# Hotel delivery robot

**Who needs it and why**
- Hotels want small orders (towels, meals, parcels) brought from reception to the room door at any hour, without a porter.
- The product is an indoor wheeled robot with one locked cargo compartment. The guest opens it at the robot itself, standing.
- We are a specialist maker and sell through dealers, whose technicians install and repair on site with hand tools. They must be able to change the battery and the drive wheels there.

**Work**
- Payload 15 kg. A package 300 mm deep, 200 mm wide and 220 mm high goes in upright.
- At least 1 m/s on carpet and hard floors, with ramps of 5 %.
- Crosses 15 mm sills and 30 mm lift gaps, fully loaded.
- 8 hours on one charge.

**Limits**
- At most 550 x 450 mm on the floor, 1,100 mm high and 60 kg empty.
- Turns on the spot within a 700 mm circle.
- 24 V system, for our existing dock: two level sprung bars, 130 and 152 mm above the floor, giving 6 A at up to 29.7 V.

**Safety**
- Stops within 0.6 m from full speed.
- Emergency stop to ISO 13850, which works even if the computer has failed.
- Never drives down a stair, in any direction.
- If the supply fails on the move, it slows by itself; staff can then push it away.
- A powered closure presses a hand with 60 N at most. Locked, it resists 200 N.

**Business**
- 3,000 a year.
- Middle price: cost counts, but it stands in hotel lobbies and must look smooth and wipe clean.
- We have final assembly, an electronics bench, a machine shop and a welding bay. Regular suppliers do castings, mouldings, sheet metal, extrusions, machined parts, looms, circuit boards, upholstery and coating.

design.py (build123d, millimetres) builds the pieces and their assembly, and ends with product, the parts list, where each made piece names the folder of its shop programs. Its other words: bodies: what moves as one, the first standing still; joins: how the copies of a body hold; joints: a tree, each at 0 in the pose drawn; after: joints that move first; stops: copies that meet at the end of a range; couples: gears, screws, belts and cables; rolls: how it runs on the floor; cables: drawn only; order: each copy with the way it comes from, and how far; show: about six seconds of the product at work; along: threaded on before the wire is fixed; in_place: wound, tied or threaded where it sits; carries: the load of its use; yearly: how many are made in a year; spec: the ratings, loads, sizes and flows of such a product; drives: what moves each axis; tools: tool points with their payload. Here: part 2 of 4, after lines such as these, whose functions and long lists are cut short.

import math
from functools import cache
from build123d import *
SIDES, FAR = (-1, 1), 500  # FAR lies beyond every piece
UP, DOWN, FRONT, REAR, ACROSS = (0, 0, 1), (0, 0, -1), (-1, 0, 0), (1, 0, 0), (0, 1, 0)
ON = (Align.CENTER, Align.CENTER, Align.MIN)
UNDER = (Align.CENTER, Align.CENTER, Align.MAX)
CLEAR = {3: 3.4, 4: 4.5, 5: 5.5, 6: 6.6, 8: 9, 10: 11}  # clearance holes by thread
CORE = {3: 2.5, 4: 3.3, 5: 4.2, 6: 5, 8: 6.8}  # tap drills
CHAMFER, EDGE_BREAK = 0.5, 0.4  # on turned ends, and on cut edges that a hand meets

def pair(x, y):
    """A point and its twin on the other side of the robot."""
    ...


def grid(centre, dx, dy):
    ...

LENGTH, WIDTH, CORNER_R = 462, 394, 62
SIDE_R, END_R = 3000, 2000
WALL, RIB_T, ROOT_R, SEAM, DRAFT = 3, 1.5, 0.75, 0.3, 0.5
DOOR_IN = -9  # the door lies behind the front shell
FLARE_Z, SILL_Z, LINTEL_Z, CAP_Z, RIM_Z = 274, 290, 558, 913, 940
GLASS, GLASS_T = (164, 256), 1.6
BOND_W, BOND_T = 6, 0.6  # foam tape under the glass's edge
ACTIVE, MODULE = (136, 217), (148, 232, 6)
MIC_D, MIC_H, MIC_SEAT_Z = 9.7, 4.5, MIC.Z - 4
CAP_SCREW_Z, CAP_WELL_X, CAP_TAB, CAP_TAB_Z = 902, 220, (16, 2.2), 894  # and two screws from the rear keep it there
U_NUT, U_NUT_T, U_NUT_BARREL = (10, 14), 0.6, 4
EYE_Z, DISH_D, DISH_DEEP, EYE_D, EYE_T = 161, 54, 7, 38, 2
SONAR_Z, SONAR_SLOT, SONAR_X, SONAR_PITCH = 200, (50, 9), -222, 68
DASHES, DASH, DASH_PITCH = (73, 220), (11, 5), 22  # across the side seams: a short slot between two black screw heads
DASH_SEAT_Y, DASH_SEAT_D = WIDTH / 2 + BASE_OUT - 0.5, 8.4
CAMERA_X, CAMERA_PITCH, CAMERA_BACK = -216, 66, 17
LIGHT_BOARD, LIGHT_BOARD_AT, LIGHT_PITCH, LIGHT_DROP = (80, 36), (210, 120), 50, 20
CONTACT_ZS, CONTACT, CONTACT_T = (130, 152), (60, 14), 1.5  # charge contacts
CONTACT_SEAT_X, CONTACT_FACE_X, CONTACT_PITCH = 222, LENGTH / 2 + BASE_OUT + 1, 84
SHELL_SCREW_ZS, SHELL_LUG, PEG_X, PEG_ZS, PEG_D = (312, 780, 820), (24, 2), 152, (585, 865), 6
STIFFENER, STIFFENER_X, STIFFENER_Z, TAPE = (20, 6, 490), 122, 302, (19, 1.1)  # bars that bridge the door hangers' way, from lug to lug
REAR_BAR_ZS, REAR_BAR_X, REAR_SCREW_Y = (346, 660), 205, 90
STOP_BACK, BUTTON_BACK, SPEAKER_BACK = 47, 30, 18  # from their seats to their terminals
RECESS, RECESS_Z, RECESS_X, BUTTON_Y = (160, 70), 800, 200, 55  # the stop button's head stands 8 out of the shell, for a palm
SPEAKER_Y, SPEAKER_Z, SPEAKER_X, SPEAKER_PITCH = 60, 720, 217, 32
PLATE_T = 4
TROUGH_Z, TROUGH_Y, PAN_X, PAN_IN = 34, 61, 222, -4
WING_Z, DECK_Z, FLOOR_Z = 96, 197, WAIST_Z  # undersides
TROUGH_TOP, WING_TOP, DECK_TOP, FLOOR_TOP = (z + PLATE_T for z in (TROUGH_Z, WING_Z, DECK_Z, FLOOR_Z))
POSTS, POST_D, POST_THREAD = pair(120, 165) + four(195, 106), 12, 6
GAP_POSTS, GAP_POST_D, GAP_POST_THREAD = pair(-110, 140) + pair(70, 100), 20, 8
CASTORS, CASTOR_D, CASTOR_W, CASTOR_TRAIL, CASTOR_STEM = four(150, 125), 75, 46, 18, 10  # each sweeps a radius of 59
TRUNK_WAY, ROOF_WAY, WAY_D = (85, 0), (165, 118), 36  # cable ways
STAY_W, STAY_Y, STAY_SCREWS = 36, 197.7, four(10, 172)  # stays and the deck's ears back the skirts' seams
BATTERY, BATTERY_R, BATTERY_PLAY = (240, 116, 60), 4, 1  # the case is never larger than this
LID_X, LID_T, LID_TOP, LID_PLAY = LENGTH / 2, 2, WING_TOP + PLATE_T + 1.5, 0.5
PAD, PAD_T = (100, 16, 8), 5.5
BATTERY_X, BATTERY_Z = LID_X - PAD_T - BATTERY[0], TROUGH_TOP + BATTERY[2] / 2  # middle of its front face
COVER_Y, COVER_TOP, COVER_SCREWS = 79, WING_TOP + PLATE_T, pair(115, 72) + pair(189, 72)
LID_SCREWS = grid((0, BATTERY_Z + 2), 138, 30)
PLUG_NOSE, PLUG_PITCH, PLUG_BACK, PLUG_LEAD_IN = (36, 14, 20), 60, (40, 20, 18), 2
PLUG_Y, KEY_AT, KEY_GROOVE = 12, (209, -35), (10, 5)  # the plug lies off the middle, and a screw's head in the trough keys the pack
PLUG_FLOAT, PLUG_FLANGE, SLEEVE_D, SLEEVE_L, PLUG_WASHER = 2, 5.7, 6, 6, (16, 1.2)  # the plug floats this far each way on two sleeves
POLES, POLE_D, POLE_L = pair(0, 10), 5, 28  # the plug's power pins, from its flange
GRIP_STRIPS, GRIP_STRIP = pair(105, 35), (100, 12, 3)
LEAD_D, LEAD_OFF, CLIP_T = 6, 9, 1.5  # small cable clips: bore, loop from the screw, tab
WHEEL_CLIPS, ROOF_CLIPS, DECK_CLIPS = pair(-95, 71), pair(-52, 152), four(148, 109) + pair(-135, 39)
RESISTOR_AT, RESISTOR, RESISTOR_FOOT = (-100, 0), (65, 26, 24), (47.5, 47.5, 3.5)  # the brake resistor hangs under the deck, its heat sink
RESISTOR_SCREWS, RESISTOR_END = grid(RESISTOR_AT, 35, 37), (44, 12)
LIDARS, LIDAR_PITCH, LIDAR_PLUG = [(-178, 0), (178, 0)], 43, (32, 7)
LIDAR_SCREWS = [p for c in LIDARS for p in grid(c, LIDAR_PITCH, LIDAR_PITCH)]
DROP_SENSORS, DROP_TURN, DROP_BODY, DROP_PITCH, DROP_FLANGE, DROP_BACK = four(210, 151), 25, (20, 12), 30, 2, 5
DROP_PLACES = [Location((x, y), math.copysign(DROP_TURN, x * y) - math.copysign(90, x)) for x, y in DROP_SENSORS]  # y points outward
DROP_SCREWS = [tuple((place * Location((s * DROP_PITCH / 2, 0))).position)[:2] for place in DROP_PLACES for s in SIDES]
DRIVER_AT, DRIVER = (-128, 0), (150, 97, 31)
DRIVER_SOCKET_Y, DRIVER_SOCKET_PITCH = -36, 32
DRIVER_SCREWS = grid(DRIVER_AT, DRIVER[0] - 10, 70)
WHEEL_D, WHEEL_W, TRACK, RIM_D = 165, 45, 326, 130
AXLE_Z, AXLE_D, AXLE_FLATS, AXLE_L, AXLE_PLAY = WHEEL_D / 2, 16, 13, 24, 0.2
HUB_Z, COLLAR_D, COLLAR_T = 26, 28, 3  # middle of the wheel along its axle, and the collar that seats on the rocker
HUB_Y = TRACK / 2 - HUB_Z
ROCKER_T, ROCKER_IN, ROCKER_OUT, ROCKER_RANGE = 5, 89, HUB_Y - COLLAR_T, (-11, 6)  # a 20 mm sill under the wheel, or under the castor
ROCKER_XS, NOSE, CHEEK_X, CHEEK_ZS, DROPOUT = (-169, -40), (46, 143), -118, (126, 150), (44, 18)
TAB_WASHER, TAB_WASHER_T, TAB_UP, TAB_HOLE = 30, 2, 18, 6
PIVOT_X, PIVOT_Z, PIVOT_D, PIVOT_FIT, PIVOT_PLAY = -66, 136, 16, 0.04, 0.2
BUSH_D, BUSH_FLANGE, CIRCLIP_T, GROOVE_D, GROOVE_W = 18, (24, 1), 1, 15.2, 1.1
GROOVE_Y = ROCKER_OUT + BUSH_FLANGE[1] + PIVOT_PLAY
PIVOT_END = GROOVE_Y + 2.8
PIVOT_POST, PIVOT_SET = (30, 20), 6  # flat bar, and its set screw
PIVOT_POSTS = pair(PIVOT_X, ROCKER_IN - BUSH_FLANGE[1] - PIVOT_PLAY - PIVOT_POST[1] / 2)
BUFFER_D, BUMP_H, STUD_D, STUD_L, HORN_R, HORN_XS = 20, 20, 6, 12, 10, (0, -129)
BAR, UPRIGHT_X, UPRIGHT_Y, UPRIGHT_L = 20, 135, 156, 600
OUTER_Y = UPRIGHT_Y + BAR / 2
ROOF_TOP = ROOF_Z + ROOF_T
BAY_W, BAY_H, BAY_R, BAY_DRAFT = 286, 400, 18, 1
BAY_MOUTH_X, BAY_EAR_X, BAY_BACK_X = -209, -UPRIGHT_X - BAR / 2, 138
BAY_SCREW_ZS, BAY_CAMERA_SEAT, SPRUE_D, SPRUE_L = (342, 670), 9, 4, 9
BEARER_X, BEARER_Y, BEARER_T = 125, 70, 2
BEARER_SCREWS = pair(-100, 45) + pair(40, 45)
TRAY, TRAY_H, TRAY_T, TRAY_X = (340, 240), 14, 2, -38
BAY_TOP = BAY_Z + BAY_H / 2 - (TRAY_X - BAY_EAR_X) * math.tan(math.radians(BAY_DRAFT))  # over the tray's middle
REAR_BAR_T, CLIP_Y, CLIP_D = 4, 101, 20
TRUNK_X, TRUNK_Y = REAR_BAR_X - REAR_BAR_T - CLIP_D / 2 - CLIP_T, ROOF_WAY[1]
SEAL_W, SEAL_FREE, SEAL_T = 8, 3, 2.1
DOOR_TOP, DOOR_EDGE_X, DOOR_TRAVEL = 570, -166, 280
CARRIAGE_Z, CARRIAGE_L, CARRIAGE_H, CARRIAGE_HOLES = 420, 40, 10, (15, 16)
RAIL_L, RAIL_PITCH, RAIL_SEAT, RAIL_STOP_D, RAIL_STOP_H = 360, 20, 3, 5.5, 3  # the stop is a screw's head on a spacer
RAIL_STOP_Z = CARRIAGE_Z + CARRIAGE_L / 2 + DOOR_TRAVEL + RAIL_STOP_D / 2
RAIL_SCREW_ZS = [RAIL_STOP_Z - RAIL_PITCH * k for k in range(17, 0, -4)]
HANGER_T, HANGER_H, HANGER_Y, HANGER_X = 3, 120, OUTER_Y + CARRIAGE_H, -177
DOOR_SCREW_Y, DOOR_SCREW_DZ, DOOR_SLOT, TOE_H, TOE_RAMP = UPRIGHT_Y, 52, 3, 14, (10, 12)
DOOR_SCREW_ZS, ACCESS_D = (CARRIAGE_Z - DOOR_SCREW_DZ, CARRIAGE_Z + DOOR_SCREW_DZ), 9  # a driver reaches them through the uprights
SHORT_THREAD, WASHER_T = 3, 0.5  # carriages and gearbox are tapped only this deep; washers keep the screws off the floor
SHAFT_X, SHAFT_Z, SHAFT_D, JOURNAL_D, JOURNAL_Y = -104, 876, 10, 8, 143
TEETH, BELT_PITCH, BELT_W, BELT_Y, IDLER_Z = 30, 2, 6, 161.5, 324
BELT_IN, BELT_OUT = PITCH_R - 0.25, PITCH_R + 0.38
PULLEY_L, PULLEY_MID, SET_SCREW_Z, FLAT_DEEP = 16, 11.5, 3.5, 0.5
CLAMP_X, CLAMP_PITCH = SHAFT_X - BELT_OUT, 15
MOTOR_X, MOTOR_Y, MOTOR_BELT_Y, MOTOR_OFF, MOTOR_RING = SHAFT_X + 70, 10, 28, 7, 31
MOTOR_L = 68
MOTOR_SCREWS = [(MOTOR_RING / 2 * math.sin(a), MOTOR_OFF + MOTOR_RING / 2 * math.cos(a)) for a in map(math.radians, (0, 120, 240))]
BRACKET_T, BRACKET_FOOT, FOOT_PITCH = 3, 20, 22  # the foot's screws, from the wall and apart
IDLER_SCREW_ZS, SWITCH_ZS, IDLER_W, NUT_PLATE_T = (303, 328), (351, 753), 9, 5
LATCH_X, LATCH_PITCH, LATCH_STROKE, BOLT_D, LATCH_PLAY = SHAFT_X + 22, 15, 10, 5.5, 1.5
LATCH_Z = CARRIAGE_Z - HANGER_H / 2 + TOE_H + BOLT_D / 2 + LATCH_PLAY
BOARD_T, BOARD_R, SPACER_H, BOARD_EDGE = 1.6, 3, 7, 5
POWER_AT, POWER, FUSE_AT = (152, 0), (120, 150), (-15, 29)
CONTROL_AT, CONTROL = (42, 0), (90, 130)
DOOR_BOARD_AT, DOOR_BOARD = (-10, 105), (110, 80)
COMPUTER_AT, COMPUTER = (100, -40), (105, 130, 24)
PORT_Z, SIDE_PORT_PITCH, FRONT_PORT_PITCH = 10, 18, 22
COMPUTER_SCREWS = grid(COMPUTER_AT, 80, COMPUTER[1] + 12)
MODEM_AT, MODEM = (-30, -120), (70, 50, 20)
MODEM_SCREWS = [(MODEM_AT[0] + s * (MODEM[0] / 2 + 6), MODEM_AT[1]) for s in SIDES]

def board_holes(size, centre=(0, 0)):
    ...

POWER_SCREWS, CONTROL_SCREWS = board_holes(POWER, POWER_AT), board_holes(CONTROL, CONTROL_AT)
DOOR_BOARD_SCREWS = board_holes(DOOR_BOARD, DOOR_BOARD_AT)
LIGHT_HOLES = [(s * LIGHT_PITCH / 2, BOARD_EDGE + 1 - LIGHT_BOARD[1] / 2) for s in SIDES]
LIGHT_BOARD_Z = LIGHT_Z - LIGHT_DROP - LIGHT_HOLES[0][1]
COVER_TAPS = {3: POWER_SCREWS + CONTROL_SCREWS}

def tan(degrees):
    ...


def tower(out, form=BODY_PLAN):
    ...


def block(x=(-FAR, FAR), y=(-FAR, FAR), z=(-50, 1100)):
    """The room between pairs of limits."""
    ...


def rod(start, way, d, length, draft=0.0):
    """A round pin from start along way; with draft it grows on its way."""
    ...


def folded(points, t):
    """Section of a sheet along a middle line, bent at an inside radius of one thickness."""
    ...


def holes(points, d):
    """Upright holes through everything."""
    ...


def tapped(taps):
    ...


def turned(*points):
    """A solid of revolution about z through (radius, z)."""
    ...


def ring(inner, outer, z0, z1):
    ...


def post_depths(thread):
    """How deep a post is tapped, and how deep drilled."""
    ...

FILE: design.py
def upright_section():
    """Extruded 20 x 20 section with a screw port for M6 and four voids."""
    with BuildSketch() as section:
        RectangleRounded(BAR, BAR, 1.5)
        Circle(2.5, mode=Mode.SUBTRACT)
        with GridLocations(11, 11, 2, 2):
            Circle(2, mode=Mode.SUBTRACT)
    return section.sketch


def upright_holes(front):
    """Place, way, size, depth and whether it is tapped, for each hole. +y faces the side shell."""
    half = BAR / 2
    found = [((0, 0, 0), UP, 6, 16, True), ((0, 0, UPRIGHT_L), DOWN, 6, 16, True)]
    found += [((half, 0, z - FLOOR_TOP), FRONT, ACCESS_D, BAR, False) for z in DOOR_SCREW_ZS]
    found += [((s * half, 0, z - FLOOR_TOP), (-s, 0, 0), 4, half, True) for s in SIDES for z in SHELL_SCREW_ZS + (BAY_SCREW_ZS if front else REAR_BAR_ZS)]
    if front:
        found += [((0, half, z - FLOOR_TOP), (0, -1, 0), 3, half, True) for z in (*RAIL_SCREW_ZS, RAIL_STOP_Z, *IDLER_SCREW_ZS, *SWITCH_ZS)]
    return found


def upright(front):
    with BuildPart() as part:
        extrude(upright_section(), amount=UPRIGHT_L)
        add([rod(start, way, d, deep) for start, way, d, deep, _ in upright_holes(front)], mode=Mode.SUBTRACT)
    return part.part


def make_front_upright():
    return upright(True)


def make_rear_upright():
    return upright(False)


def make_rear_bar():
    """Braces the rear uprights, and carries the rear shell and the trunk."""
    foot, face, leg = UPRIGHT_X + (BAR + REAR_BAR_T) / 2, REAR_BAR_X - REAR_BAR_T / 2, UPRIGHT_Y - 20
    with BuildPart() as bar:
        with BuildSketch():
            add(folded([(foot, -OUTER_Y), (foot, -leg), (face, -leg), (face, leg), (foot, leg), (foot, OUTER_Y)], REAR_BAR_T))
        extrude(amount=12, both=True)
        add([rod((0, s * UPRIGHT_Y, 0), REAR, CLEAR[4], 300) for s in SIDES], mode=Mode.SUBTRACT)
        add([rod((0, y, 0), REAR, 4, 300) for y in (-REAR_SCREW_Y, REAR_SCREW_Y, CLIP_Y)], mode=Mode.SUBTRACT)
    return bar.part


def bay_underside(x):
    return SILL_Z + SEAM + (x - BAY_EAR_X) * tan(BAY_DRAFT)


def make_bay_bearer():
    """A channel whose edges follow the liner's draft and carry the load."""
    low = FLOOR_TOP + BEARER_T / 2
    with BuildPart() as bearer:
        with BuildSketch(Plane.YZ):
            add(folded([(-BEARER_Y, SILL_Z + 10), (-BEARER_Y, low), (BEARER_Y, low), (BEARER_Y, SILL_Z + 10)], BEARER_T))
        extrude(amount=BEARER_X, both=True)
        with BuildSketch(Plane.XZ):
            Polygon((-200, 0), (200, 0), (200, bay_underside(200)), (-200, bay_underside(-200)), align=None)
        extrude(amount=100, both=True, mode=Mode.INTERSECT)
        add(holes(BEARER_SCREWS, CLEAR[4]) + holes([TRUNK_WAY], WAY_D + 12), mode=Mode.SUBTRACT)
    return bearer.part


def make_battery_cover():
    """Roofs the trough and carries two boards. Its front wall holds the battery's plug, and two ears at the rear take the lid's screws."""
    middle, wall, ear, low = WING_TOP + PLATE_T / 2, BATTERY_X - PLATE_T / 2, LID_X - PLATE_T / 2, TROUGH_TOP + 8
    with BuildPart() as cover:
        with BuildSketch(Plane.XZ):
            add(folded([(wall, low), (wall, middle), (ear, middle), (ear, low)], PLATE_T))
        extrude(amount=COVER_Y, both=True)
        with BuildSketch():
            with Locations((LID_X, 0)):  # the battery passes between the ears
                RectangleRounded(28, BATTERY[1] + 2 * BATTERY_PLAY, 2)
            with Locations(*pair(wall, TROUGH_Y + 24)):  # the front wall hangs inside the trough
                RectangleRounded(24, 60, 2)
        extrude(amount=COVER_TOP, mode=Mode.SUBTRACT)
        fillet(cover.edges().filter_by(Axis.X).group_by(Axis.Z)[0], 3)
        with BuildSketch(Plane.YZ), Locations((PLUG_Y, BATTERY_Z)):
            RectangleRounded(PLUG_NOSE[0] + 2 * PLUG_FLOAT + 1, PLUG_NOSE[1] + 2 * PLUG_FLOAT + 1, 2)
            with GridLocations(PLUG_PITCH, 0, 2, 1):
                Circle(4 / 2)
        extrude(amount=BATTERY_X - PLATE_T, mode=Mode.SUBTRACT)
        add(tapped(COVER_TAPS) + holes(COVER_SCREWS, CLEAR[4]) + [rod((LID_X, y, z), FRONT, 4, PLATE_T) for y, z in LID_SCREWS], mode=Mode.SUBTRACT)
    return cover.part


def make_battery_lid():
    """Closes the hatch in the rear skirt. With its four screws out, the battery slides out of the standing robot and off its plug."""
    with BuildPart() as lid:
        with BuildSketch(Plane.YZ):
            with Locations((0, (TROUGH_Z + LID_TOP) / 2)):
                RectangleRounded(2 * (COVER_Y + LID_PLAY), LID_TOP - TROUGH_Z, 2)
            with Locations(*LID_SCREWS):
                Circle(CLEAR[4] / 2, mode=Mode.SUBTRACT)
        extrude(amount=LID_T)
    return lid.part


def make_charge_contact():
    """Its face meets one of the dock's two sprung bars."""
    foot, face, leg = CONTACT_T / 2 - CONTACT_SEAT_X, CONTACT_T / 2 - CONTACT_FACE_X, (CONTACT[0] - CONTACT_T) / 2
    end = CONTACT_PITCH / 2 + 7
    with BuildPart() as contact:
        with BuildSketch():
            add(folded([(foot, -end), (foot, -leg), (face, -leg), (face, leg), (foot, leg), (foot, end)], CONTACT_T))
        extrude(amount=CONTACT[1] / 2, both=True)
        add([rod((0, s * CONTACT_PITCH / 2, 0), FRONT, CLEAR[3], 300) for s in SIDES], mode=Mode.SUBTRACT)
    return contact.part


# ---------------------------------------------------------------- suspension

def axle_section(play=0.0):
    """M16 with two flats, as on hub motors of this size."""
    with BuildSketch() as section:
        Circle((AXLE_D + play) / 2)
        Rectangle(2 * AXLE_D, AXLE_FLATS + play, mode=Mode.INTERSECT)
    return section.sketch


def horns():
    """Middles (x, z) of a rocker's two round horns: each meets its bump stop at one end of the range."""
    pivot = Vector(PIVOT_X, 0, PIVOT_Z)
    middles = [pivot + (Vector(x, 0, DECK_Z - BUMP_H - HORN_R) - pivot).rotate(Axis.Y, -angle) for x, angle in zip(HORN_XS, ROCKER_RANGE)]
    return [(middle.X, middle.Z) for middle in middles]


def outer_cheek():
    """From the top of its bend: two horns, and behind the web a fork that is open downward for the axle's flats."""
    (rear_x, rear_z), (front_x, front_z) = horns()
    root, half, low = WING_Z + 2 * ROCKER_T, DROPOUT[0] / 2, AXLE_Z - DROPOUT[1]
    with BuildSketch(Plane.XZ.offset(-ROCKER_OUT)) as cheek:
        Polygon((CHEEK_X, root), (ROCKER_XS[1], root), (ROCKER_XS[1], root + 4), (-half - 4, root + 4), (-half, low), (half, low), (half, CHEEK_ZS[0]),
                (rear_x + HORN_R / 2, rear_z), (rear_x, CHEEK_ZS[1]), (CHEEK_X + 20, CHEEK_ZS[1]), (front_x, front_z + HORN_R / 2),
                (front_x - HORN_R / 2, front_z), (CHEEK_X, CHEEK_ZS[0]), align=None)
        with Locations(*horns()):
            Circle(HORN_R)
        with Locations((0, AXLE_Z)):
            add(axle_section(AXLE_PLAY), rotation=90, mode=Mode.SUBTRACT)
            Rectangle(AXLE_FLATS + AXLE_PLAY, 2 * DROPOUT[1], align=(Align.CENTER, Align.MAX), mode=Mode.SUBTRACT)
        fillet([v for v in cheek.vertices() if v.Y < AXLE_Z or abs(v.Y - root - 4) < 0.1], 3)
        with Locations((0, AXLE_Z + TAB_UP)):
            Circle(TAB_HOLE / 2, mode=Mode.SUBTRACT)
    return cheek.sketch


def make_right_rocker():
    """A channel with a bush in each cheek and the castor under its nose. With the axle's nut slackened from below, the wheel drops out of the fork."""
    inner, outer, web = ROCKER_IN + ROCKER_T / 2, ROCKER_OUT - ROCKER_T / 2, WING_Z + ROCKER_T / 2
    (front, rear), flat, root = ROCKER_XS, ROCKER_OUT - 2 * ROCKER_T, WING_Z + 2 * ROCKER_T
    with BuildPart() as rocker:
        with BuildSketch(Plane.YZ.offset(front)):
            add(folded([(inner, CHEEK_ZS[1]), (inner, web), (outer, web), (outer, root + 1)], ROCKER_T))
        extrude(amount=rear - front)
        with BuildSketch(Plane.XZ) as side:
            Polygon((front, 0), (rear, 0), (rear, CHEEK_ZS[1]), (PIVOT_X - 20, CHEEK_ZS[1]), (CHEEK_X - 20, CHEEK_ZS[0]), (front, CHEEK_ZS[0]), align=None)
            fillet(side.vertices(), 8)
        extrude(amount=WIDTH, both=True, mode=Mode.INTERSECT)
        add(block((front, CHEEK_X), (flat, FAR)), mode=Mode.SUBTRACT)
        with BuildSketch(Plane.XY.offset(WING_Z)), Locations((front + NOSE[0] / 2, NOSE[1])):
            RectangleRounded(NOSE[0], 32, 8, align=(Align.CENTER, Align.MAX))
        extrude(amount=ROCKER_T)
        with BuildSketch(), Locations((CHEEK_X - ROCKER_T / 2, flat + 10)):  # relief at the bend's end
            SlotOverall(30, ROCKER_T, rotation=90)
        extrude(amount=root, mode=Mode.SUBTRACT)
        extrude(outer_cheek(), amount=ROCKER_T)
        add([rod((PIVOT_X, 0, PIVOT_Z), ACROSS, BUSH_D, WIDTH), *holes(CASTORS[1:2], CLEAR[CASTOR_STEM])], mode=Mode.SUBTRACT)
    return rocker.part


def make_left_rocker():
    with BuildPart() as rocker:
        add(make_right_rocker())
        mirror(about=Plane.XZ, mode=Mode.REPLACE)
    return rocker.part


def make_pivot_post():
    """Stands between pan and deck, and holds the pivot shaft by a set screw."""
    length, bore, (deep, drilled) = DECK_Z - WING_TOP, PIVOT_Z - WING_TOP, post_depths(POST_THREAD)
    with BuildPart() as part:
        Box(*PIVOT_POST, length, align=ON)
        add([rod((0, -PIVOT_POST[1], bore), ACROSS, PIVOT_D, 2 * PIVOT_POST[1]), rod((0, 0, bore), FRONT, PIVOT_SET, PIVOT_POST[0])], mode=Mode.SUBTRACT)
        chamfer(part.faces().sort_by(Axis.Y)[0].inner_wires()[0].edges(), CHAMFER)
        for start, way in (((0, 0, 0), UP), ((0, 0, length), DOWN)):
            add([rod(start, way, POST_THREAD, deep), rod(start, way, CORE[POST_THREAD], drilled)], mode=Mode.SUBTRACT)
    return part.part


def make_pivot_shaft():
    """Along z, through both posts; each end has a groove for a DIN 471 circlip."""
    with BuildPart() as shaft:
        Cylinder((PIVOT_D - PIVOT_FIT) / 2, 2 * PIVOT_END)
        chamfer(shaft.edges().filter_by(GeomType.CIRCLE), CHAMFER)
        add([ring(GROOVE_D, PIVOT_D + 1, s * GROOVE_Y, s * (GROOVE_Y + GROOVE_W)) for s in SIDES], mode=Mode.SUBTRACT)
    return shaft.part


# ---------------------------------------------------------------- door drive

def make_door_hanger():
    """Joins door, carriage and belt. The ramp under its toe pushes the latch bolt back, which then stands over the toe.
    Slots take up the width between the rails: the door is screwed on last. Turned over, it fits the left side."""
    web, half, edge = HANGER_Y + HANGER_T / 2, HANGER_H / 2, CLAMP_X - 2 * HANGER_T - 1
    front, rear = HANGER_X + HANGER_T / 2, CLAMP_X - HANGER_T / 2
    with BuildPart() as hanger:
        with BuildSketch():
            add(folded([(front, DOOR_SCREW_Y - 9), (front, web), (rear, web), (rear, 148)], HANGER_T))
        extrude(amount=half, both=True)
        add([block(x=(edge, 0), z=(s * 12, s * 100)) for s in SIDES], mode=Mode.SUBTRACT)
        with BuildSketch(Plane.XZ.offset(-web)):
            Polygon((edge, -half), (SHAFT_X - TOE_RAMP[0], -half), (SHAFT_X, TOE_RAMP[1] - half), (SHAFT_X, TOE_H - half), (edge, TOE_H - half), align=None)
            mirror(about=Plane.XZ)
        extrude(amount=HANGER_T / 2, both=True)
        add([rod((x, HANGER_Y - 1, z), (0, 1, 0), CLEAR[3], 5) for x, z in grid((-UPRIGHT_X, 0), *CARRIAGE_HOLES)], mode=Mode.SUBTRACT)
        with BuildSketch(Plane.YZ.offset(front)), Locations(*pair(DOOR_SCREW_Y, DOOR_SCREW_DZ)):
            SlotCenterToCenter(DOOR_SLOT, CLEAR[4])
        extrude(amount=HANGER_T, both=True, mode=Mode.SUBTRACT)
        add([rod((rear + 2, BELT_Y + s * CLAMP_PITCH / 2, 0), FRONT, 3, 5) for s in SIDES], mode=Mode.SUBTRACT)
    return hanger.part


def make_idler_plate():
    """Carries an idler in a slot that tightens the belt; the left one carries the latch too."""
    front, step, rear = 1 - UPRIGHT_X - BAR / 2, LATCH_X - 18, LATCH_X + 18
    low, knee, top = IDLER_SCREW_ZS[0] - 8, IDLER_SCREW_ZS[1] + 9, LATCH_Z + 10
    with BuildPart() as plate:
        with BuildSketch(Plane.XZ) as outline:
            Polygon((front, low), (rear, low), (rear, top), (step, top), (step, knee), (front, knee), align=None)
            fillet(outline.vertices(), 4)
            with Locations((SHAFT_X, IDLER_Z)):
                SlotCenterToCenter(6, CLEAR[5], rotation=90, mode=Mode.SUBTRACT)
            with Locations(*[(-UPRIGHT_X, z) for z in IDLER_SCREW_ZS], *[(LATCH_X + s * LATCH_PITCH / 2, LATCH_Z) for s in SIDES]):
                Circle(CLEAR[3] / 2, mode=Mode.SUBTRACT)
        extrude(amount=BRACKET_T / 2, both=True)
    return plate.part


def make_nut_plate():
    """The idler screw's nut. Its nose bears on the upright, so that one key from outside sets the belt's tension."""
    nose, wide = SHAFT_X + UPRIGHT_X - BAR / 2 - 0.3, 16
    with BuildPart() as plate:
        with BuildSketch():
            with Locations(((wide / 2 - nose) / 2, 0)):
                RectangleRounded(nose + wide / 2, wide, 2)
            Circle(5 / 2, mode=Mode.SUBTRACT)
        extrude(amount=NUT_PLATE_T)
    return plate.part


def angle_bracket(width, high, slot):
    """A wall behind y = 0 on a foot that points to +y."""
    with BuildPart() as bracket:
        with BuildSketch(Plane.YZ):
            add(folded([(-BRACKET_T / 2, high + 5), (-BRACKET_T / 2, BRACKET_T / 2), (BRACKET_FOOT + 8, BRACKET_T / 2)], BRACKET_T))
        extrude(amount=width / 2, both=True)
        with BuildSketch(Plane.XZ):
            RectangleRounded(width, 2 * high, 8)
        extrude(amount=50, both=True, mode=Mode.INTERSECT)
        with BuildSketch(), Locations((0, BRACKET_FOOT)), GridLocations(FOOT_PITCH, 0, 2, 1):
            SlotCenterToCenter(slot, CLEAR[3]) if slot else Circle(CLEAR[3] / 2)
        extrude(amount=BRACKET_T, mode=Mode.SUBTRACT)
    return bracket.part


BEARING_D, SHAFT_H = 16, SHAFT_Z - ROOF_TOP
SEAT_D = BEARING_D - 0.01  # M7 seat of an F688 bearing, which its flange and the shaft's shoulder hold endwise


def make_shaft_bracket():
    with BuildPart() as bracket:
        add(angle_bracket(36, SHAFT_H + 15, 0))
        add(rod((0, 1, SHAFT_H), (0, -1, 0), SEAT_D, 10), mode=Mode.SUBTRACT)
    return bracket.part


def make_motor_bracket():
    """The slots in its foot tighten the short belt."""
    with BuildPart() as bracket:
        add(angle_bracket(44, SHAFT_H + 30, 4))
        add(rod((0, 1, SHAFT_H), (0, -1, 0), 12.5, 10), mode=Mode.SUBTRACT)
        add([rod((x, 1, SHAFT_H + z), (0, -1, 0), CLEAR[3], 10) for x, z in MOTOR_SCREWS], mode=Mode.SUBTRACT)
    return bracket.part


SHAFT_END = BELT_Y - PULLEY_MID + PULLEY_L
FLATS = [(y, d) for y, d in [(s * (BELT_Y - PULLEY_MID + SET_SCREW_Z), JOURNAL_D) for s in SIDES] + [(MOTOR_BELT_Y - PULLEY_MID + SET_SCREW_Z, SHAFT_D)]]
FLAT_W = 6


def make_cross_shaft():
    """Along z; flats on +x take the pulleys' set screws."""
    with BuildPart() as shaft:
        Cylinder(JOURNAL_D / 2, 2 * SHAFT_END)
        chamfer(shaft.edges().filter_by(GeomType.CIRCLE), CHAMFER)
        Cylinder(SHAFT_D / 2, 2 * JOURNAL_Y)
        add([block(x=(d / 2 - FLAT_DEEP, d), z=(z - FLAT_W / 2, z + FLAT_W / 2)) for z, d in FLATS], mode=Mode.SUBTRACT)
    return shaft.part


# ---------------------------------------------------------------- circuit boards, bare

def board(size, screws):
    with BuildPart() as part:
        with BuildSketch():
            RectangleRounded(*size, BOARD_R)
            with Locations(*screws):
                Circle(1.6, mode=Mode.SUBTRACT)
        extrude(amount=BOARD_T)
    return part.part


def make_power_board():
    with BuildPart() as part:
        add(board(POWER, board_holes(POWER)))
        add(holes([FUSE_AT], 2.4), mode=Mode.SUBTRACT)  # for the fuse holder's peg
    return part.part


def make_control_board():
    return board(CONTROL, board_holes(CONTROL))


def make_door_board():
    return board(DOOR_BOARD, board_holes(DOOR_BOARD))


def make_light_board():
    return board(LIGHT_BOARD, LIGHT_HOLES)


# ---------------------------------------------------------------- bought units, drawn to their outside sizes
# Hub motor: along z from the back of the collar that seats on the rocker.

def make_hub_axle():
    with BuildPart() as axle:
        extrude(axle_section(), amount=-AXLE_L)
        Cylinder(COLLAR_D / 2, COLLAR_T, align=UNDER)
        Cylinder(10, 45, align=ON)
        add([rod((0, 0, -AXLE_L), UP, 8, AXLE_L + 22), rod((0, 0, 18.5), (0, 1, 0), 5, 12)], mode=Mode.SUBTRACT)  # the cable's way
    return axle.part


def stator_teeth():
    with BuildPart() as teeth:
        with BuildSketch(Plane.XY.offset(HUB_Z)):
            Circle(38)
            with PolarLocations(44, 27):
                Rectangle(16, 5)
            with PolarLocations(52.2, 27):
                Rectangle(2, 10)
        extrude(amount=12, both=True)
    return teeth.part


def make_hub_stator():
    with BuildPart() as stator:
        add(stator_teeth())
        add([ring(0, 64, 0, 22), ring(26, 64, 28, 50), ring(0, 26, 33, 50), ring(0, 20, 0, 50)], mode=Mode.SUBTRACT)
    return stator.part


def make_hub_winding():
    with BuildPart() as winding:
        add(ring(78, 101, HUB_Z - 15.5, HUB_Z + 15.5))
        add(stator_teeth(), mode=Mode.SUBTRACT)
    return winding.part


def make_hub_encoder():
    """Board with the Hall sensors and the encoder's reader."""
    return ring(30, 60, 19, 22)


def make_hub_encoder_ring():
    return ring(43, 50, 16, 18)


def make_hub_magnets():
    with BuildPart() as magnets:
        add(ring(113, 120, HUB_Z - 13, HUB_Z + 13))
        with Locations((0, 0, HUB_Z)), PolarLocations(55.4, 30):
            Box(2.8, 10, 24)
    return magnets.part


def make_hub_shell():
    rim = RIM_D / 2
    return turned((60, 5), (rim, 5), (rim, 47), (28, 47), (26, 48), (0, 48), (0, 45.6), (18, 45.6), (18, 45), (21, 45), (21, 33), (25, 33), (25, 43), (60, 43))


def make_hub_cover():
    """Its lip keeps carpet fibre from the bearing."""
    return turned((10.4, 2.5), (25, 2.5), (27, 5), (60, 5), (60, 9), (25, 9), (25, 16), (21, 16), (21, 4), (18, 4), (18, 3.6), (10.4, 3.6))


def make_hub_tyre():
    with BuildPart() as tyre:
        add(ring(RIM_D, WHEEL_D, HUB_Z - WHEEL_W / 2, HUB_Z + WHEEL_W / 2))
        fillet(tyre.edges().filter_by(GeomType.CIRCLE).group_by(SortBy.RADIUS)[-1], 8)
        add([ring(WHEEL_D - 4, WHEEL_D + 1, HUB_Z + z - 1, HUB_Z + z + 1) for z in (-10, -4, 4, 10)], mode=Mode.SUBTRACT)
    return tyre.part


def make_hub_bearing_inner():
    """6004-2RS, 20 x 42 x 12."""
    return ring(20, 27, 0, 12)


def make_hub_bearing_outer():
    return turned((13.55, 0.5), (18, 0.5), (18, 0), (21, 0), (21, 12), (18, 12), (18, 11.5), (13.55, 11.5))


# Castor: its collar seats at z = 0 and the wheels trail to +x.
CASTOR_AXLE = (CASTOR_TRAIL, 0, CASTOR_D / 2 - WING_Z)
HOOD_LIPS = (0, 35)  # slopes of the hood's leading and trailing lip


def make_castor_stem():
    with BuildPart() as stem:
        Cylinder(CASTOR_STEM / 2, 15, align=ON)
        with BuildSketch():
            RegularPolygon(11, 6, major_radius=False)
        extrude(amount=-4)
        Cylinder(10, 9, align=UNDER)
        Cylinder(5, 43, align=UNDER)
    return stem.part


def make_castor_hood():
    """Its leading lip ends at the axle's height, so that a sill meets the wheels."""
    with BuildPart() as hood:
        with BuildSketch(Plane.XZ), Locations((CASTOR_AXLE[0], CASTOR_AXLE[2])):
            Circle(CASTOR_D / 2 + 3)
            for lip in HOOD_LIPS:
                Rectangle(200, 200, rotation=lip, align=(Align.CENTER, Align.MAX), mode=Mode.SUBTRACT)
        extrude(amount=CASTOR_W / 2 - 2, both=True)
        add([rod((0, 0, -9), DOWN, 22, 37), rod(Vector(CASTOR_AXLE) + (0, -8, 0), (0, 1, 0), 45, 16)])
        add([rod(Vector(CASTOR_AXLE) + (0, s * 8, 0), (0, s, 0), CASTOR_D + 2, 30) for s in SIDES], mode=Mode.SUBTRACT)
        add([rod(Vector(CASTOR_AXLE) + (0, -20, 0), (0, 1, 0), 8.1, 40), rod((0, 0, 0), DOWN, 10.1, 43.2)], mode=Mode.SUBTRACT)
    return hood.part


def make_castor_wheels():
    with BuildPart() as wheels:
        add([rod(Vector(CASTOR_AXLE) + (0, s * 8.2, 0), (0, s, 0), CASTOR_D, CASTOR_W / 2 - 8.2) for s in SIDES])
        fillet(wheels.edges().filter_by(GeomType.CIRCLE), 2.5)
        add([rod(Vector(CASTOR_AXLE) + (0, s * (CASTOR_W / 2 - 2), 0), (0, s, 0), 54, 3) for s in SIDES], mode=Mode.SUBTRACT)
        add(rod(Vector(CASTOR_AXLE) + (0, 1 - CASTOR_W / 2, 0), (0, 1, 0), 8, CASTOR_W - 2))
    return wheels.part


def make_tab_washer():
    """Keyed to the axle's flats. Its tab, along +x, hooks into the rocker and keeps the axle in the fork."""
    with BuildPart() as washer:
        with BuildSketch():
            Circle(TAB_WASHER / 2)
            Rectangle(TAB_UP + TAB_WASHER_T / 2, 5, align=(Align.MIN, Align.CENTER))
            add(axle_section(AXLE_PLAY), mode=Mode.SUBTRACT)
        extrude(amount=TAB_WASHER_T)
        with Locations((TAB_UP, 0, 0)):
            Box(TAB_WASHER_T, 5, 3, align=UNDER)
    return washer.part


def make_pivot_bush():
    """Its flange seats at z = 0; it is 0.04 tight in the rocker."""
    bore, tight, (flange, t) = (PIVOT_D + PIVOT_FIT) / 2, BUSH_D / 2 + 0.02, BUSH_FLANGE
    return turned((bore, t), (flange / 2, t), (flange / 2, 0), (tight, 0), (tight, CHAMFER - ROCKER_T), (tight - 0.3, -ROCKER_T), (bore, -ROCKER_T))


def make_circlip():
    """DIN 471 16 x 1, as it sits in its groove."""
    with BuildPart() as circlip:
        with BuildSketch():
            with Locations((0, 0.4)):
                Circle(9.4)
            with Locations((0, -8)):
                RectangleRounded(10, 6, 1)
            Circle(GROOVE_D / 2, mode=Mode.SUBTRACT)
            Rectangle(3.3, 12, align=(Align.CENTER, Align.MAX), mode=Mode.SUBTRACT)
            with Locations((-3.3, -9), (3.3, -9)):
                Circle(1.7 / 2, mode=Mode.SUBTRACT)
        extrude(amount=CIRCLIP_T)
    return circlip.part


def make_bump_stop():
    r = BUFFER_D / 2
    return turned((0, BUMP_H), (r - 1, BUMP_H), (r, BUMP_H - 1), (r, 0), (STUD_D / 2, 0), (STUD_D / 2, -STUD_L), (0, -STUD_L))


def case(size, r=3):
    """A closed case that stands on z = 0."""
    with BuildPart() as part:
        with BuildSketch():
            RectangleRounded(size[0], size[1], r)
        extrude(amount=size[2])
    return part.part


def relative(points, centre):
    return [(x - centre[0], y - centre[1]) for x, y in points]


def make_battery():
    """Along +x from its socket; a finger grip in its other end draws it out. Upside down, it has no groove for the key and doesn't enter."""
    length, wide, high = BATTERY
    with BuildPart() as battery:
        Box(length, wide, high, align=(Align.MIN, Align.CENTER, Align.CENTER))
        fillet(battery.edges(), BATTERY_R)
        with BuildSketch(Plane.YZ), Locations((PLUG_Y, 0)):
            RectangleRounded(PLUG_NOSE[0] + 0.4, PLUG_NOSE[1] + 0.4, 2.2)
        extrude(amount=PLUG_NOSE[2] - PLATE_T + 0.5, mode=Mode.SUBTRACT)
        chamfer(battery.faces().sort_by(Axis.X)[0].inner_wires()[0].edges(), PLUG_LEAD_IN)
        add([rod((0, PLUG_Y + y, 0), REAR, POLE_D, POLE_L) for _, y in POLES], mode=Mode.SUBTRACT)
        add(block(y=[KEY_AT[1] + s * KEY_GROOVE[0] / 2 for s in SIDES], z=(-high, KEY_GROOVE[1] - high / 2)), mode=Mode.SUBTRACT)
        add([block((length - 14, length), (-35, 35), (-4, 14)), block((length - 14, length - 3), (-35, 35), (14, 22))], mode=Mode.SUBTRACT)
    return battery.part


def make_battery_plug():
    """Its flange lies on z = 0 and floats on two sleeves. Its tapered nose finds the battery's socket before the pins meet the poles."""
    with BuildPart() as plug:
        with BuildSketch():
            SlotOverall(PLUG_PITCH + PLUG_BACK[1], PLUG_BACK[1])
            with GridLocations(PLUG_PITCH, 0, 2, 1):
                Circle(SLEEVE_D / 2 + PLUG_FLOAT, mode=Mode.SUBTRACT)
        extrude(amount=-PLUG_FLANGE)
        add(case(PLUG_NOSE, PLUG_LEAD_IN + 0.5))
        Box(*PLUG_BACK, align=UNDER)
        chamfer(plug.faces().sort_by(Axis.Z)[-1].edges(), PLUG_LEAD_IN)
        with Locations(*[(y, 0) for _, y in POLES]):
            add(make_battery_contact(), mode=Mode.SUBTRACT)
    return plug.part


def make_battery_contact():
    """Its collar is moulded into the plug."""
    r = POLE_D / 2
    return turned((0, 0), (r + 1.5, 0), (r + 1.5, 4), (r, 4), (r, POLE_L - 1), (r - 1, POLE_L), (0, POLE_L))

def make_battery_pad():
    """Foam, drawn free; the lid presses it by 31 %, and so the battery on to its plug."""
    return case(PAD)


def make_battery_strip():
    """Foam under a slippery film, drawn free. The pack presses it by a third, and is held down on the trough against jolts."""
    return case(GRIP_STRIP, 2)


def make_brake_resistor():
    """Its foot seats at z = 0, and its terminals lie along x."""
    with BuildPart() as resistor:
        add([case(RESISTOR_FOOT), case(RESISTOR, 1), rod((-RESISTOR_END[0], 0, RESISTOR_END[1]), REAR, 4, 2 * RESISTOR_END[0])])
        with Locations((0, 0, RESISTOR[2])), GridLocations(0, 5, 1, 4):
            Box(RESISTOR[0], 2, 3, align=UNDER, mode=Mode.SUBTRACT)
        add(holes(relative(RESISTOR_SCREWS, RESISTOR_AT), CLEAR[4]), mode=Mode.SUBTRACT)
    return resistor.part


def make_motor_driver():
    with BuildPart() as driver:
        add(case((*DRIVER[:2], 3)))
        add(case((DRIVER[0] - 22, DRIVER[1], DRIVER[2] - 6)))
        with Locations((0, 14, DRIVER[2] - 6)), GridLocations(0, 8, 1, 8):
            Box(DRIVER[0] - 30, 2, 6, align=ON)
        with Locations((0, DRIVER_SOCKET_Y, DRIVER[2] - 6)), GridLocations(DRIVER_SOCKET_PITCH, 0, 4, 1):  # sockets: right motor, left motor, CAN, supply
            Box(24, 14, 6, align=ON)
        add(holes(relative(DRIVER_SCREWS, DRIVER_AT), CLEAR[4]), mode=Mode.SUBTRACT)
    return driver.part


def make_lidar():
    """Its socket faces +x."""
    with BuildPart() as lidar:
        add(case((56, 56, 14), 7))
        Cylinder(22, 41, align=ON)
        fillet(lidar.edges().sort_by(Axis.Z)[-1], 3)
        add(block((0, LIDAR_PLUG[0]), (-6, 6), (LIDAR_PLUG[1] - 4, LIDAR_PLUG[1] + 4)))
        add([rod((x, y, 0), UP, 4, 6) for x, y in grid((0, 0), LIDAR_PITCH, LIDAR_PITCH)], mode=Mode.SUBTRACT)
    return lidar.part


def sensor_flange(pitch, wide, t):
    """Sensors look along +z, and their flange seats at z = 0."""
    with BuildPart() as flange:
        with BuildSketch():
            SlotOverall(pitch + 10, wide)
            with GridLocations(pitch, 0, 2, 1):
                Circle(CLEAR[3] / 2, mode=Mode.SUBTRACT)
        extrude(amount=-t)
    return flange.part


def make_depth_camera():
    with BuildPart() as camera:
        add(sensor_flange(CAMERA_PITCH, 14, 2))
        add(block((-20, 20), (-14, 14), (-14, 5)))
        Cylinder(11, 8, align=ON)
        add(block((-6, 6), (-3, 3), (-CAMERA_BACK, 0)))  # socket
    return camera.part


def make_sonar():
    with BuildPart() as sonar:
        add(sensor_flange(SONAR_PITCH, 13, BOARD_T))
        add(block((-27, 27), (-6, 6), (0, 7)))
        with GridLocations(30, 0, 2, 1):
            Cylinder(4, 11, align=ON)
        add(block((-5, 5), (1, 5), (-7, 0)))  # socket
    return sonar.part


def make_drop_sensor():
    with BuildPart() as sensor:
        add(sensor_flange(DROP_PITCH, DROP_BODY[1], DROP_FLANGE))
        add(case((*DROP_BODY, 10), 1))
        with GridLocations(10, 0, 2, 1):
            Cylinder(3.5, 12, align=ON)
        Box(8, 5, DROP_BACK, align=UNDER)  # socket
    return sensor.part


def make_computer():
    with BuildPart() as computer:
        add(case((COMPUTER[0], COMPUTER[1] + 24, 2)))
        add(case((*COMPUTER[:2], COMPUTER[2] - 6)))
        with GridLocations(0, 8, 1, 15):
            Box(COMPUTER[0] - 8, 2, COMPUTER[2], align=ON)
        with Locations((0, COMPUTER[1] / 2, PORT_Z)), GridLocations(SIDE_PORT_PITCH, 0, 5, 1):  # sockets
            Box(13, 4, 8)
        with Locations((-COMPUTER[0] / 2, 0, PORT_Z)), GridLocations(0, FRONT_PORT_PITCH, 1, 5):
            Box(4, 15, 8)
        add(holes(relative(COMPUTER_SCREWS, COMPUTER_AT), CLEAR[3]), mode=Mode.SUBTRACT)
    return computer.part


def make_computer_fan():
    with BuildPart() as fan:
        add(case((60, 60, 15), 4))
        add(ring(29, 57, 0, 15), mode=Mode.SUBTRACT)
        with Locations((0, 0, 7.5)), PolarLocations(21.3, 7), Locations(Rotation(40, 0, 0)):
            Box(16, 14, 1)
    return fan.part


def make_modem():
    with BuildPart() as modem:
        add(case((MODEM[0] + 24, 16, 2)))
        add(case(MODEM))
        with GridLocations(MODEM[0] - 20, 0, 2, 1):  # aerials
            Cylinder(4.5, 75, align=ON)
        add(holes(relative(MODEM_SCREWS, MODEM_AT), CLEAR[3]), mode=Mode.SUBTRACT)
    return modem.part


def make_screen_glass():
    with BuildPart() as glass:
        with BuildSketch():
            RectangleRounded(*GLASS, 4)
            Rectangle(*ACTIVE, mode=Mode.SUBTRACT)
        extrude(amount=-GLASS_T)
    return glass.part


def make_screen_tape():
    """It holds and seals the screen, and lets the ABS grow along the glass."""
    with BuildPart() as tape:
        with BuildSketch(Plane.XY.offset(-GLASS_T)):
            RectangleRounded(*GLASS, 4)
            Rectangle(GLASS[0] - 2 * BOND_W, GLASS[1] - 2 * BOND_W, mode=Mode.SUBTRACT)
        extrude(amount=-BOND_T)
    return tape.part


def make_screen_panel():
    with BuildPart() as lcd:
        Box(*ACTIVE, GLASS_T, align=UNDER)
        with Locations((0, 0, -GLASS_T)):
            Box(*MODULE, align=UNDER)
        with Locations((40, 0, -GLASS_T - MODULE[2])):  # controller and socket
            Box(40, 70, 7, align=UNDER)
    return lcd.part


def make_microphone():
    return rod((0, 0, 0), DOWN, MIC_D, MIC_H)


def make_speaker():
    with BuildPart() as speaker:
        with BuildSketch():
            RectangleRounded(40, 40, 4)
            with GridLocations(SPEAKER_PITCH, SPEAKER_PITCH, 2, 2):
                Circle(1.6, mode=Mode.SUBTRACT)
        extrude(amount=-2)
        add(turned((0, -2), (18, -2), (12, -9), (12, -SPEAKER_BACK), (0, -SPEAKER_BACK)))
        add(turned((0, 0), (17, 0), (6, -5), (0, -3.5)), mode=Mode.SUBTRACT)  # cone
    return speaker.part


def make_stop_button():
    """For a 22.3 mm panel hole."""
    return turned((0, 20), (8, 20), (8, 11), (14.75, 11), (14.75, 0), (11, 0), (11, -13), (10, -13), (10, -STOP_BACK), (0, -STOP_BACK))


def make_stop_head():
    return turned((0, 39), (11, 38), (15, 34), (15, 26), (9, 20), (0, 20))


def make_push_button():
    return turned((0, 2.3), (7.25, 2.3), (7.25, 2), (10, 2), (11, 1), (11, 0), (9.5, 0), (9.5, -16), (8.5, -16), (8.5, -BUTTON_BACK), (0, -BUTTON_BACK))


def make_cap_nut():
    """A spring U-nut, pushed over a tab along +y; its screw comes along -z."""
    wide, deep = U_NUT
    throat, gap = CAP_SCREW_Z - CAP_TAB_Z, CAP_TAB[1]
    with BuildPart() as nut:
        add(block((-wide / 2, wide / 2), (-throat - U_NUT_T, deep - throat), (-gap - 2 * U_NUT_T, 0)))
        add(rod((0, 0, 0), DOWN, 6, gap + 2 * U_NUT_T + U_NUT_BARREL))
        add([block(y=(-throat, FAR), z=(-gap - U_NUT_T, -U_NUT_T)), rod((0, 0, 0), DOWN, 5, U_NUT_T), *holes([(0, 0)], 4)], mode=Mode.SUBTRACT)
    return nut.part


def make_grommet(panel_t):
    r, bore, lip = WAY_D / 2, WAY_D / 2 - 3, WAY_D / 2 + 3
    return turned((bore, -2), (lip, -2), (lip, 0), (r, 0), (r, panel_t), (lip, panel_t), (lip, panel_t + 2), (bore, panel_t + 2))


def p_clip(bore, off, screw):
    """Its tab seats at z = 0; the loop lies along y, off from the screw."""
    half = 1.5 * screw
    loop = (off, -half, bore / 2 + CLIP_T)
    with BuildPart() as clip:
        add([block((-half, off), (-half, half), (0, CLIP_T)), rod(loop, ACROSS, bore + 2 * CLIP_T - 0.2, 2 * half)])
        add([rod(loop, ACROSS, bore + 0.2, 2 * half), *holes([(0, 0)], CLEAR[screw])], mode=Mode.SUBTRACT)
    return clip.part


def make_trunk_clip():
    return p_clip(CLIP_D, TRUNK_Y - CLIP_Y, 4)


def make_lead_clip():
    return p_clip(LEAD_D, LEAD_OFF, 3)


def make_sill_seal():
    """Soft foam, drawn free; the door's weight presses it by 30 %."""
    with BuildPart() as seal:
        add((tower(DOOR_IN + 1) - tower(DOOR_IN + 1 - SEAL_W)) & block(x=(-FAR, DOOR_EDGE_X), z=(SILL_Z, SILL_Z + SEAL_FREE)))
    return seal.part


def make_stiffener_tape():
    """It lets the ABS grow along the steel."""
    return block((-TAPE[0] / 2, TAPE[0] / 2), (0, TAPE[1]), (0, STIFFENER[2]))


def make_rail():
    """Miniature profile rail, size 9, along x."""
    with BuildPart() as rail:
        Box(RAIL_L, 9, 6.5, align=ON)
        add([block(y=(s * 3.7, s * 5), z=(3.5, 5)) for s in SIDES], mode=Mode.SUBTRACT)
        with Locations((0, 0, 6.5)), GridLocations(RAIL_PITCH, 0, RAIL_L // RAIL_PITCH, 1):
            CounterBoreHole(1.75, 3, 6.5 - RAIL_SEAT)
    return rail.part


def make_carriage():
    with BuildPart() as carriage:
        add(block((-CARRIAGE_L / 2, CARRIAGE_L / 2), (-10, 10), (2, CARRIAGE_H)))
        add([block(y=(-3.75, 3.75), z=(0, 6.55)), block(y=(-4.55, 4.55), z=(0, 3.55)), block(y=(-4.55, 4.55), z=(4.95, 6.55))], mode=Mode.SUBTRACT)
        add([rod((x, y, CARRIAGE_H), DOWN, 3, SHORT_THREAD) for y, x in grid((0, 0), *CARRIAGE_HOLES)], mode=Mode.SUBTRACT)
    return carriage.part


def make_stop_spacer():
    return ring(3.2, 5.5, 0, RAIL_STOP_H)


def toothed(z, flange):
    """The teeth of a GT2 pulley about height z, between their flanges."""
    with BuildPart() as teeth:
        with BuildSketch(Plane.XY.offset(z)):
            Circle(BELT_IN)
            with PolarLocations(BELT_IN - 0.15, TEETH):
                Circle(0.6, mode=Mode.SUBTRACT)
        extrude(amount=3.5, both=True)
        add([rod((0, 0, z + s * 3.5), (0, 0, s), 22, flange) for s in SIDES])
    return teeth.part


def make_pulley(bore):
    """Of its two set screws, only the one on the flat is drawn"""
    with BuildPart() as pulley:
        add(toothed(PULLEY_MID, 1))
        Cylinder(bore / 2 + 4, PULLEY_MID - 4, align=ON)
        add([rod((0, 0, 0), UP, bore, PULLEY_L), rod((0, 0, SET_SCREW_Z), REAR, 4, 12)], mode=Mode.SUBTRACT)
    return pulley.part


def make_idler():
    with BuildPart() as idler:
        add(toothed(0, 0.7))
        Hole(4.55)
        add(ring(9, 11.1, -2.05, 2.05), mode=Mode.SUBTRACT)  # its bearing's race
    return idler.part


def make_idler_race():
    half = IDLER_W / 2
    return turned((2.55, -half), (4.5, -half), (4.5, -2), (5.5, -2), (5.5, 2), (4.5, 2), (4.5, half), (2.55, half))


def make_belt(span):
    """Along x about its middle; the teeth, and the joint of a lift belt's ends in its clamp, are left off"""
    with BuildPart() as belt:
        with BuildSketch():
            SlotCenterToCenter(span, 2 * BELT_OUT)
            SlotCenterToCenter(span, 2 * BELT_IN, mode=Mode.SUBTRACT)
        extrude(amount=BELT_W / 2, both=True)
    return belt.part


def make_belt_clamp():
    with BuildPart() as clamp:
        add(case((CLAMP_PITCH + 7, 24, 4), 2))
        add(block(x=(-BELT_W / 2 - 0.2, BELT_W / 2 + 0.2), z=(0, BELT_OUT - BELT_IN)), mode=Mode.SUBTRACT)
        add(holes([(s * CLAMP_PITCH / 2, 0) for s in SIDES], CLEAR[3]), mode=Mode.SUBTRACT)
    return clamp.part


def make_shaft_bearing_inner():
    """F688-2Z, 8 x 16 x 5; its flange ends at z = 0."""
    return ring(JOURNAL_D, 10.6, 0, 5)


def make_shaft_bearing_outer():
    r = BEARING_D / 2
    return turned((5.35, 0.3), (7, 0.3), (7, 0), (r + 1, 0), (r + 1, 1), (r, 1), (r, 5), (7, 5), (7, 4.7), (5.35, 4.7))


def make_door_motor():
    """The gearbox's front lies on z = 0, and its middle MOTOR_OFF along +y from the shaft."""
    with BuildPart() as motor:
        add([rod((0, MOTOR_OFF, 0), DOWN, d, length) for d, length in ((37, 24), (34.5, 55), (30, MOTOR_L))] + [rod((0, 0, 0), UP, 12, 6)])
        add([rod((x, y, 0), DOWN, 3, SHORT_THREAD) for x, y in MOTOR_SCREWS] + [rod((0, 0, -8), UP, 6.05, 15)], mode=Mode.SUBTRACT)
    return motor.part


def make_door_motor_shaft():
    with BuildPart() as shaft:
        add(rod((0, 0, -7.9), UP, 6, 28.9))
        add(block(x=(3 - FLAT_DEEP, 5), z=(7.5, 30)), mode=Mode.SUBTRACT)
    return shaft.part


BOLT_H = 7.9


def make_latch_coil():
    with BuildPart() as coil:
        Box(30, 16, 14, align=ON)
        add([rod((-15, 0, BOLT_H), REAR, BOLT_D + 0.1, 28)] + [rod((s * LATCH_PITCH / 2, 0, 0), UP, 3, 4) for s in SIDES], mode=Mode.SUBTRACT)
    return coil.part


def make_latch_bolt():
    """Drawn out, as its spring leaves it."""
    return rod((13 - LATCH_STROKE, 0, BOLT_H), FRONT, BOLT_D, 33)


def make_door_switch():
    with BuildPart() as switch:
        add([block((-6, 4), (-4, 4), (0, 3)), block((4, 18), (-4, 4), (0, 8))])
        add(holes([(0, 0)], CLEAR[3]), mode=Mode.SUBTRACT)
    return switch.part


# Standard fasteners: a screw bears at z = 0 and points to -z; nuts and clips stand on z = 0.

def hexagon(across, z0, z1):
    with BuildPart() as part:
        with BuildSketch(Plane.XY.offset(z0)):
            RegularPolygon(across / 2, 6, major_radius=False)
        extrude(amount=z1 - z0)
    return part.part


@cache
def make_screw(name):
    """ISO 7380 button heads, ISO 4762 cap heads and pan-head tapping screws."""
    kind, size = name.split()
    d, length = map(float, size.lstrip("M").split("x"))
    head, high = {"ISO7380": ({3: 5.7, 4: 7.6, 5: 9.5, 6: 10.5, 8: 14}.get(d), 0.55 * d), "ISO4762": (1.5 * d + 1, d), "TAPPING": (1.9 * d, 0.83 * d)}[kind]
    rim, top = {"ISO7380": (0.25, 0.6), "ISO4762": (0.9, 0.92), "TAPPING": (0.58, 0.66)}[kind]
    tip, point = (0.1 * d, 0.8 * d) if kind == "TAPPING" else (0.38 * d, 0.12 * d)
    with BuildPart() as screw:
        add(turned((0, high), (top * head / 2, high), (head / 2, rim * high), (head / 2, 0), (d / 2, 0), (d / 2, point - length), (tip, -length), (0, -length)))
        add(hexagon(0.62 * d, 0.4 * high, high), mode=Mode.SUBTRACT)
    return screw.part


def make_set_screw(d):
    return rod((0, 0, 0), DOWN, d, d) - hexagon(d / 2, -d / 2, 0)


def make_nut(d, across, high):
    return hexagon(across, 0, high) - rod((0, 0, 0), UP, d, high)


def make_lock_nut(d, across, metal, high):
    return make_nut(d, across, metal) + ring(d, 0.94 * across, metal, high)


def make_washer():
    return ring(3.2, 7, 0, WASHER_T)


def make_plug_washer():
    return ring(4.3, PLUG_WASHER[0], 0, PLUG_WASHER[1])


def make_plug_sleeve():
    return ring(4.3, SLEEVE_D, 0, SLEEVE_L)


def make_spacer():
    return ring(3.2, 6, 0, SPACER_H)


# ---------------------------------------------------------------- assembly

def at(point, way=UP, along=None):
    """Puts a piece's origin at point, with its z along way and its x along along."""
    return Plane(point, x_dir=along, z_dir=way).location


def on(points, z, way=UP):
    return [at((x, y, z), way, REAR) for x, y in points]


def outward(x, y, z, along=REAR):
    """The right place and the left one, each with z pointing away from the middle; left first."""
    return [at((x, s * y, z), (0, s, 0), along) for s in SIDES]


def inward(x, y, z):
    return [at((x, s * y, z), (0, -s, 0), REAR) for s in SIDES]


TURNED = Location((0, 0, 0), (0, 0, 180))
ENDS = (Location(), TURNED)
HUBS = outward(0, HUB_Y, AXLE_Z, UP)
TAB_WASHERS = [hub * at((0, 0, -COLLAR_T - ROCKER_T), DOWN, REAR) for hub in HUBS]
STIFFENERS = [side * Location((0, WIDTH / 2 - SIDE_R), s * math.degrees(math.asin(STIFFENER_X / SIDE_R))) * Location((0, SIDE_R - WALL - TAPE[1], STIFFENER_Z))
              for side in (TURNED, Location()) for s in SIDES]
DROPS = [place * at((0, 0, WING_TOP), DOWN, REAR) for place in DROP_PLACES]
BATTERY_PLUG = at((BATTERY_X - PLATE_T, PLUG_Y, BATTERY_Z), REAR, ACROSS)
CAP_NUTS = [at((CAP_WELL_X, s * REAR_SCREW_Y, CAP_SCREW_Z), REAR, ACROSS) for s in SIDES]
LIGHTS = [end * at((-LIGHT_BOARD_AT[0], y, LIGHT_BOARD_Z), FRONT, (0, -1, 0)) for end in ENDS for _, y in pair(*LIGHT_BOARD_AT)]
FRONT_CAMERA, BAY_CAMERA = at((CAMERA_X, 0, EYE_Z), FRONT, ACROSS), at((TRAY_X, 0, BAY_TOP + BAY_CAMERA_SEAT), DOWN, ACROSS)
SONAR = at((SONAR_X, 0, SONAR_Z), FRONT, ACROSS)
LIFT_PULLEYS = outward(SHAFT_X, BELT_Y - PULLEY_MID, SHAFT_Z, UP)
SHAFT_PULLEY, MOTOR_PULLEY = (at((x, MOTOR_BELT_Y - PULLEY_MID, SHAFT_Z), ACROSS, UP) for x in (SHAFT_X, MOTOR_X))
MOTOR = at((MOTOR_X, MOTOR_Y, SHAFT_Z), ACROSS, FRONT)
LATCH = outward(LATCH_X, OUTER_Y + BRACKET_T, LATCH_Z)[0]
SWITCHES = [at((-UPRIGHT_X, OUTER_Y, z), ACROSS, way) for z, way in zip(SWITCH_ZS, (UP, DOWN))]
CLIPS = [at((REAR_BAR_X - REAR_BAR_T, CLIP_Y, z), FRONT, ACROSS) for z in REAR_BAR_ZS]
LEAD_CLIPS = ([at((x, y, WING_TOP), UP, (0, -y, 0)) for x, y in WHEEL_CLIPS] + [at((x, y, ROOF_TOP), UP, (0, y, 0)) for x, y in ROOF_CLIPS]
              + [at((x, y, DECK_Z), DOWN, (0, y, 0)) for x, y in DECK_CLIPS])
BUTTONS = [at((RECESS_X, s * BUTTON_Y, RECESS_Z), REAR) for s in SIDES]
STOP = at((RECESS_X, 0, RECESS_Z), REAR)
SPACERS = on(POWER_SCREWS + CONTROL_SCREWS, COVER_TOP) + on(DOOR_BOARD_SCREWS, ROOF_TOP)
POWER_BOARD_PLACE, CONTROL_BOARD_PLACE = at((*POWER_AT, COVER_TOP + SPACER_H)), at((*CONTROL_AT, COVER_TOP + SPACER_H))
DOOR_BOARD_PLACE = at((*DOOR_BOARD_AT, ROOF_TOP + SPACER_H))
CARRIAGE_WASHERS = [p for x, z in grid((-UPRIGHT_X, CARRIAGE_Z), *CARRIAGE_HOLES) for p in outward(x, HANGER_Y + HANGER_T, z)]
MOTOR_WASHERS = [MOTOR * at((x, y, BRACKET_T)) for x, y in MOTOR_SCREWS]


def behind(place, pitch, t):
    """Two screws through the flange of a sensor or board, from its back."""
    return [place * at((s * pitch / 2, 0, -t), DOWN) for s in SIDES]


def set_screw(place, bore):
    return place * at((bore / 2 - FLAT_DEEP + 4, 0, SET_SCREW_Z), REAR)


# Screws that touch ABS, PC-ABS or PC go in dry, and a nylon patch locks them.
PATCHED = ("Drop sensor screw", "Seam screw", "Lidar screw", "Skirt screw", "Trim screw", "Waist screw", "Liner screw", "Side shell screw", "Cap screw", "Rear shell screw")

# Screws by their job: the standard part, and its places. Threads in metal that have no patch or lock nut are set with threadlocker.
SCREWS = {
    "Cover screw": ("ISO7380 M4x8", on(COVER_SCREWS, COVER_TOP)),
    "Plug screw": ("ISO7380 M4x10", behind(BATTERY_PLUG, PLUG_PITCH, SLEEVE_L + PLUG_WASHER[1])),
    "Key screw": ("ISO4762 M4x6", on([KEY_AT], TROUGH_TOP)),
    "Resistor screw": ("ISO7380 M4x8", on(RESISTOR_SCREWS, DECK_Z - RESISTOR_FOOT[2], DOWN)),
    "Lid screw": ("ISO7380 M4x6", [at((LID_X + LID_T, y, z), REAR) for y, z in LID_SCREWS]),
    "Driver screw": ("ISO7380 M4x8", on(DRIVER_SCREWS, TROUGH_TOP + 3)),
    "Drop sensor screw": ("ISO7380 M3x5", on(DROP_SCREWS, WING_TOP + DROP_FLANGE)),
    "Stay screw": ("ISO7380 M4x8", on(STAY_SCREWS, DECK_TOP)),
    "Seam screw": ("ISO7380 M4x8", [p for z in DASHES for s in SIDES for p in outward(s * DASH_PITCH / 2, DASH_SEAT_Y, z)]),
    "Board screw": ("ISO7380 M3x12", [spacer * at((0, 0, SPACER_H + BOARD_T)) for spacer in SPACERS]),
    "Post screw": ("ISO7380 M6x12", on(POSTS + PIVOT_POSTS, WING_Z, DOWN) + on(POSTS + PIVOT_POSTS, DECK_TOP)),
    "Gap post screw": ("ISO7380 M8x16", on(GAP_POSTS, DECK_Z, DOWN) + on(GAP_POSTS, FLOOR_TOP)),
    "Lidar screw": ("ISO7380 M4x8", on(LIDAR_SCREWS, DECK_Z, DOWN)),
    "Light screw": ("TAPPING 2.9x9.5", [light * at((x, y, 0), DOWN) for light in LIGHTS for x, y in LIGHT_HOLES]),
    "Sensor screw": ("TAPPING 2.9x9.5", behind(FRONT_CAMERA, CAMERA_PITCH, 2) + behind(SONAR, SONAR_PITCH, BOARD_T) + behind(BAY_CAMERA, CAMERA_PITCH, 2)),
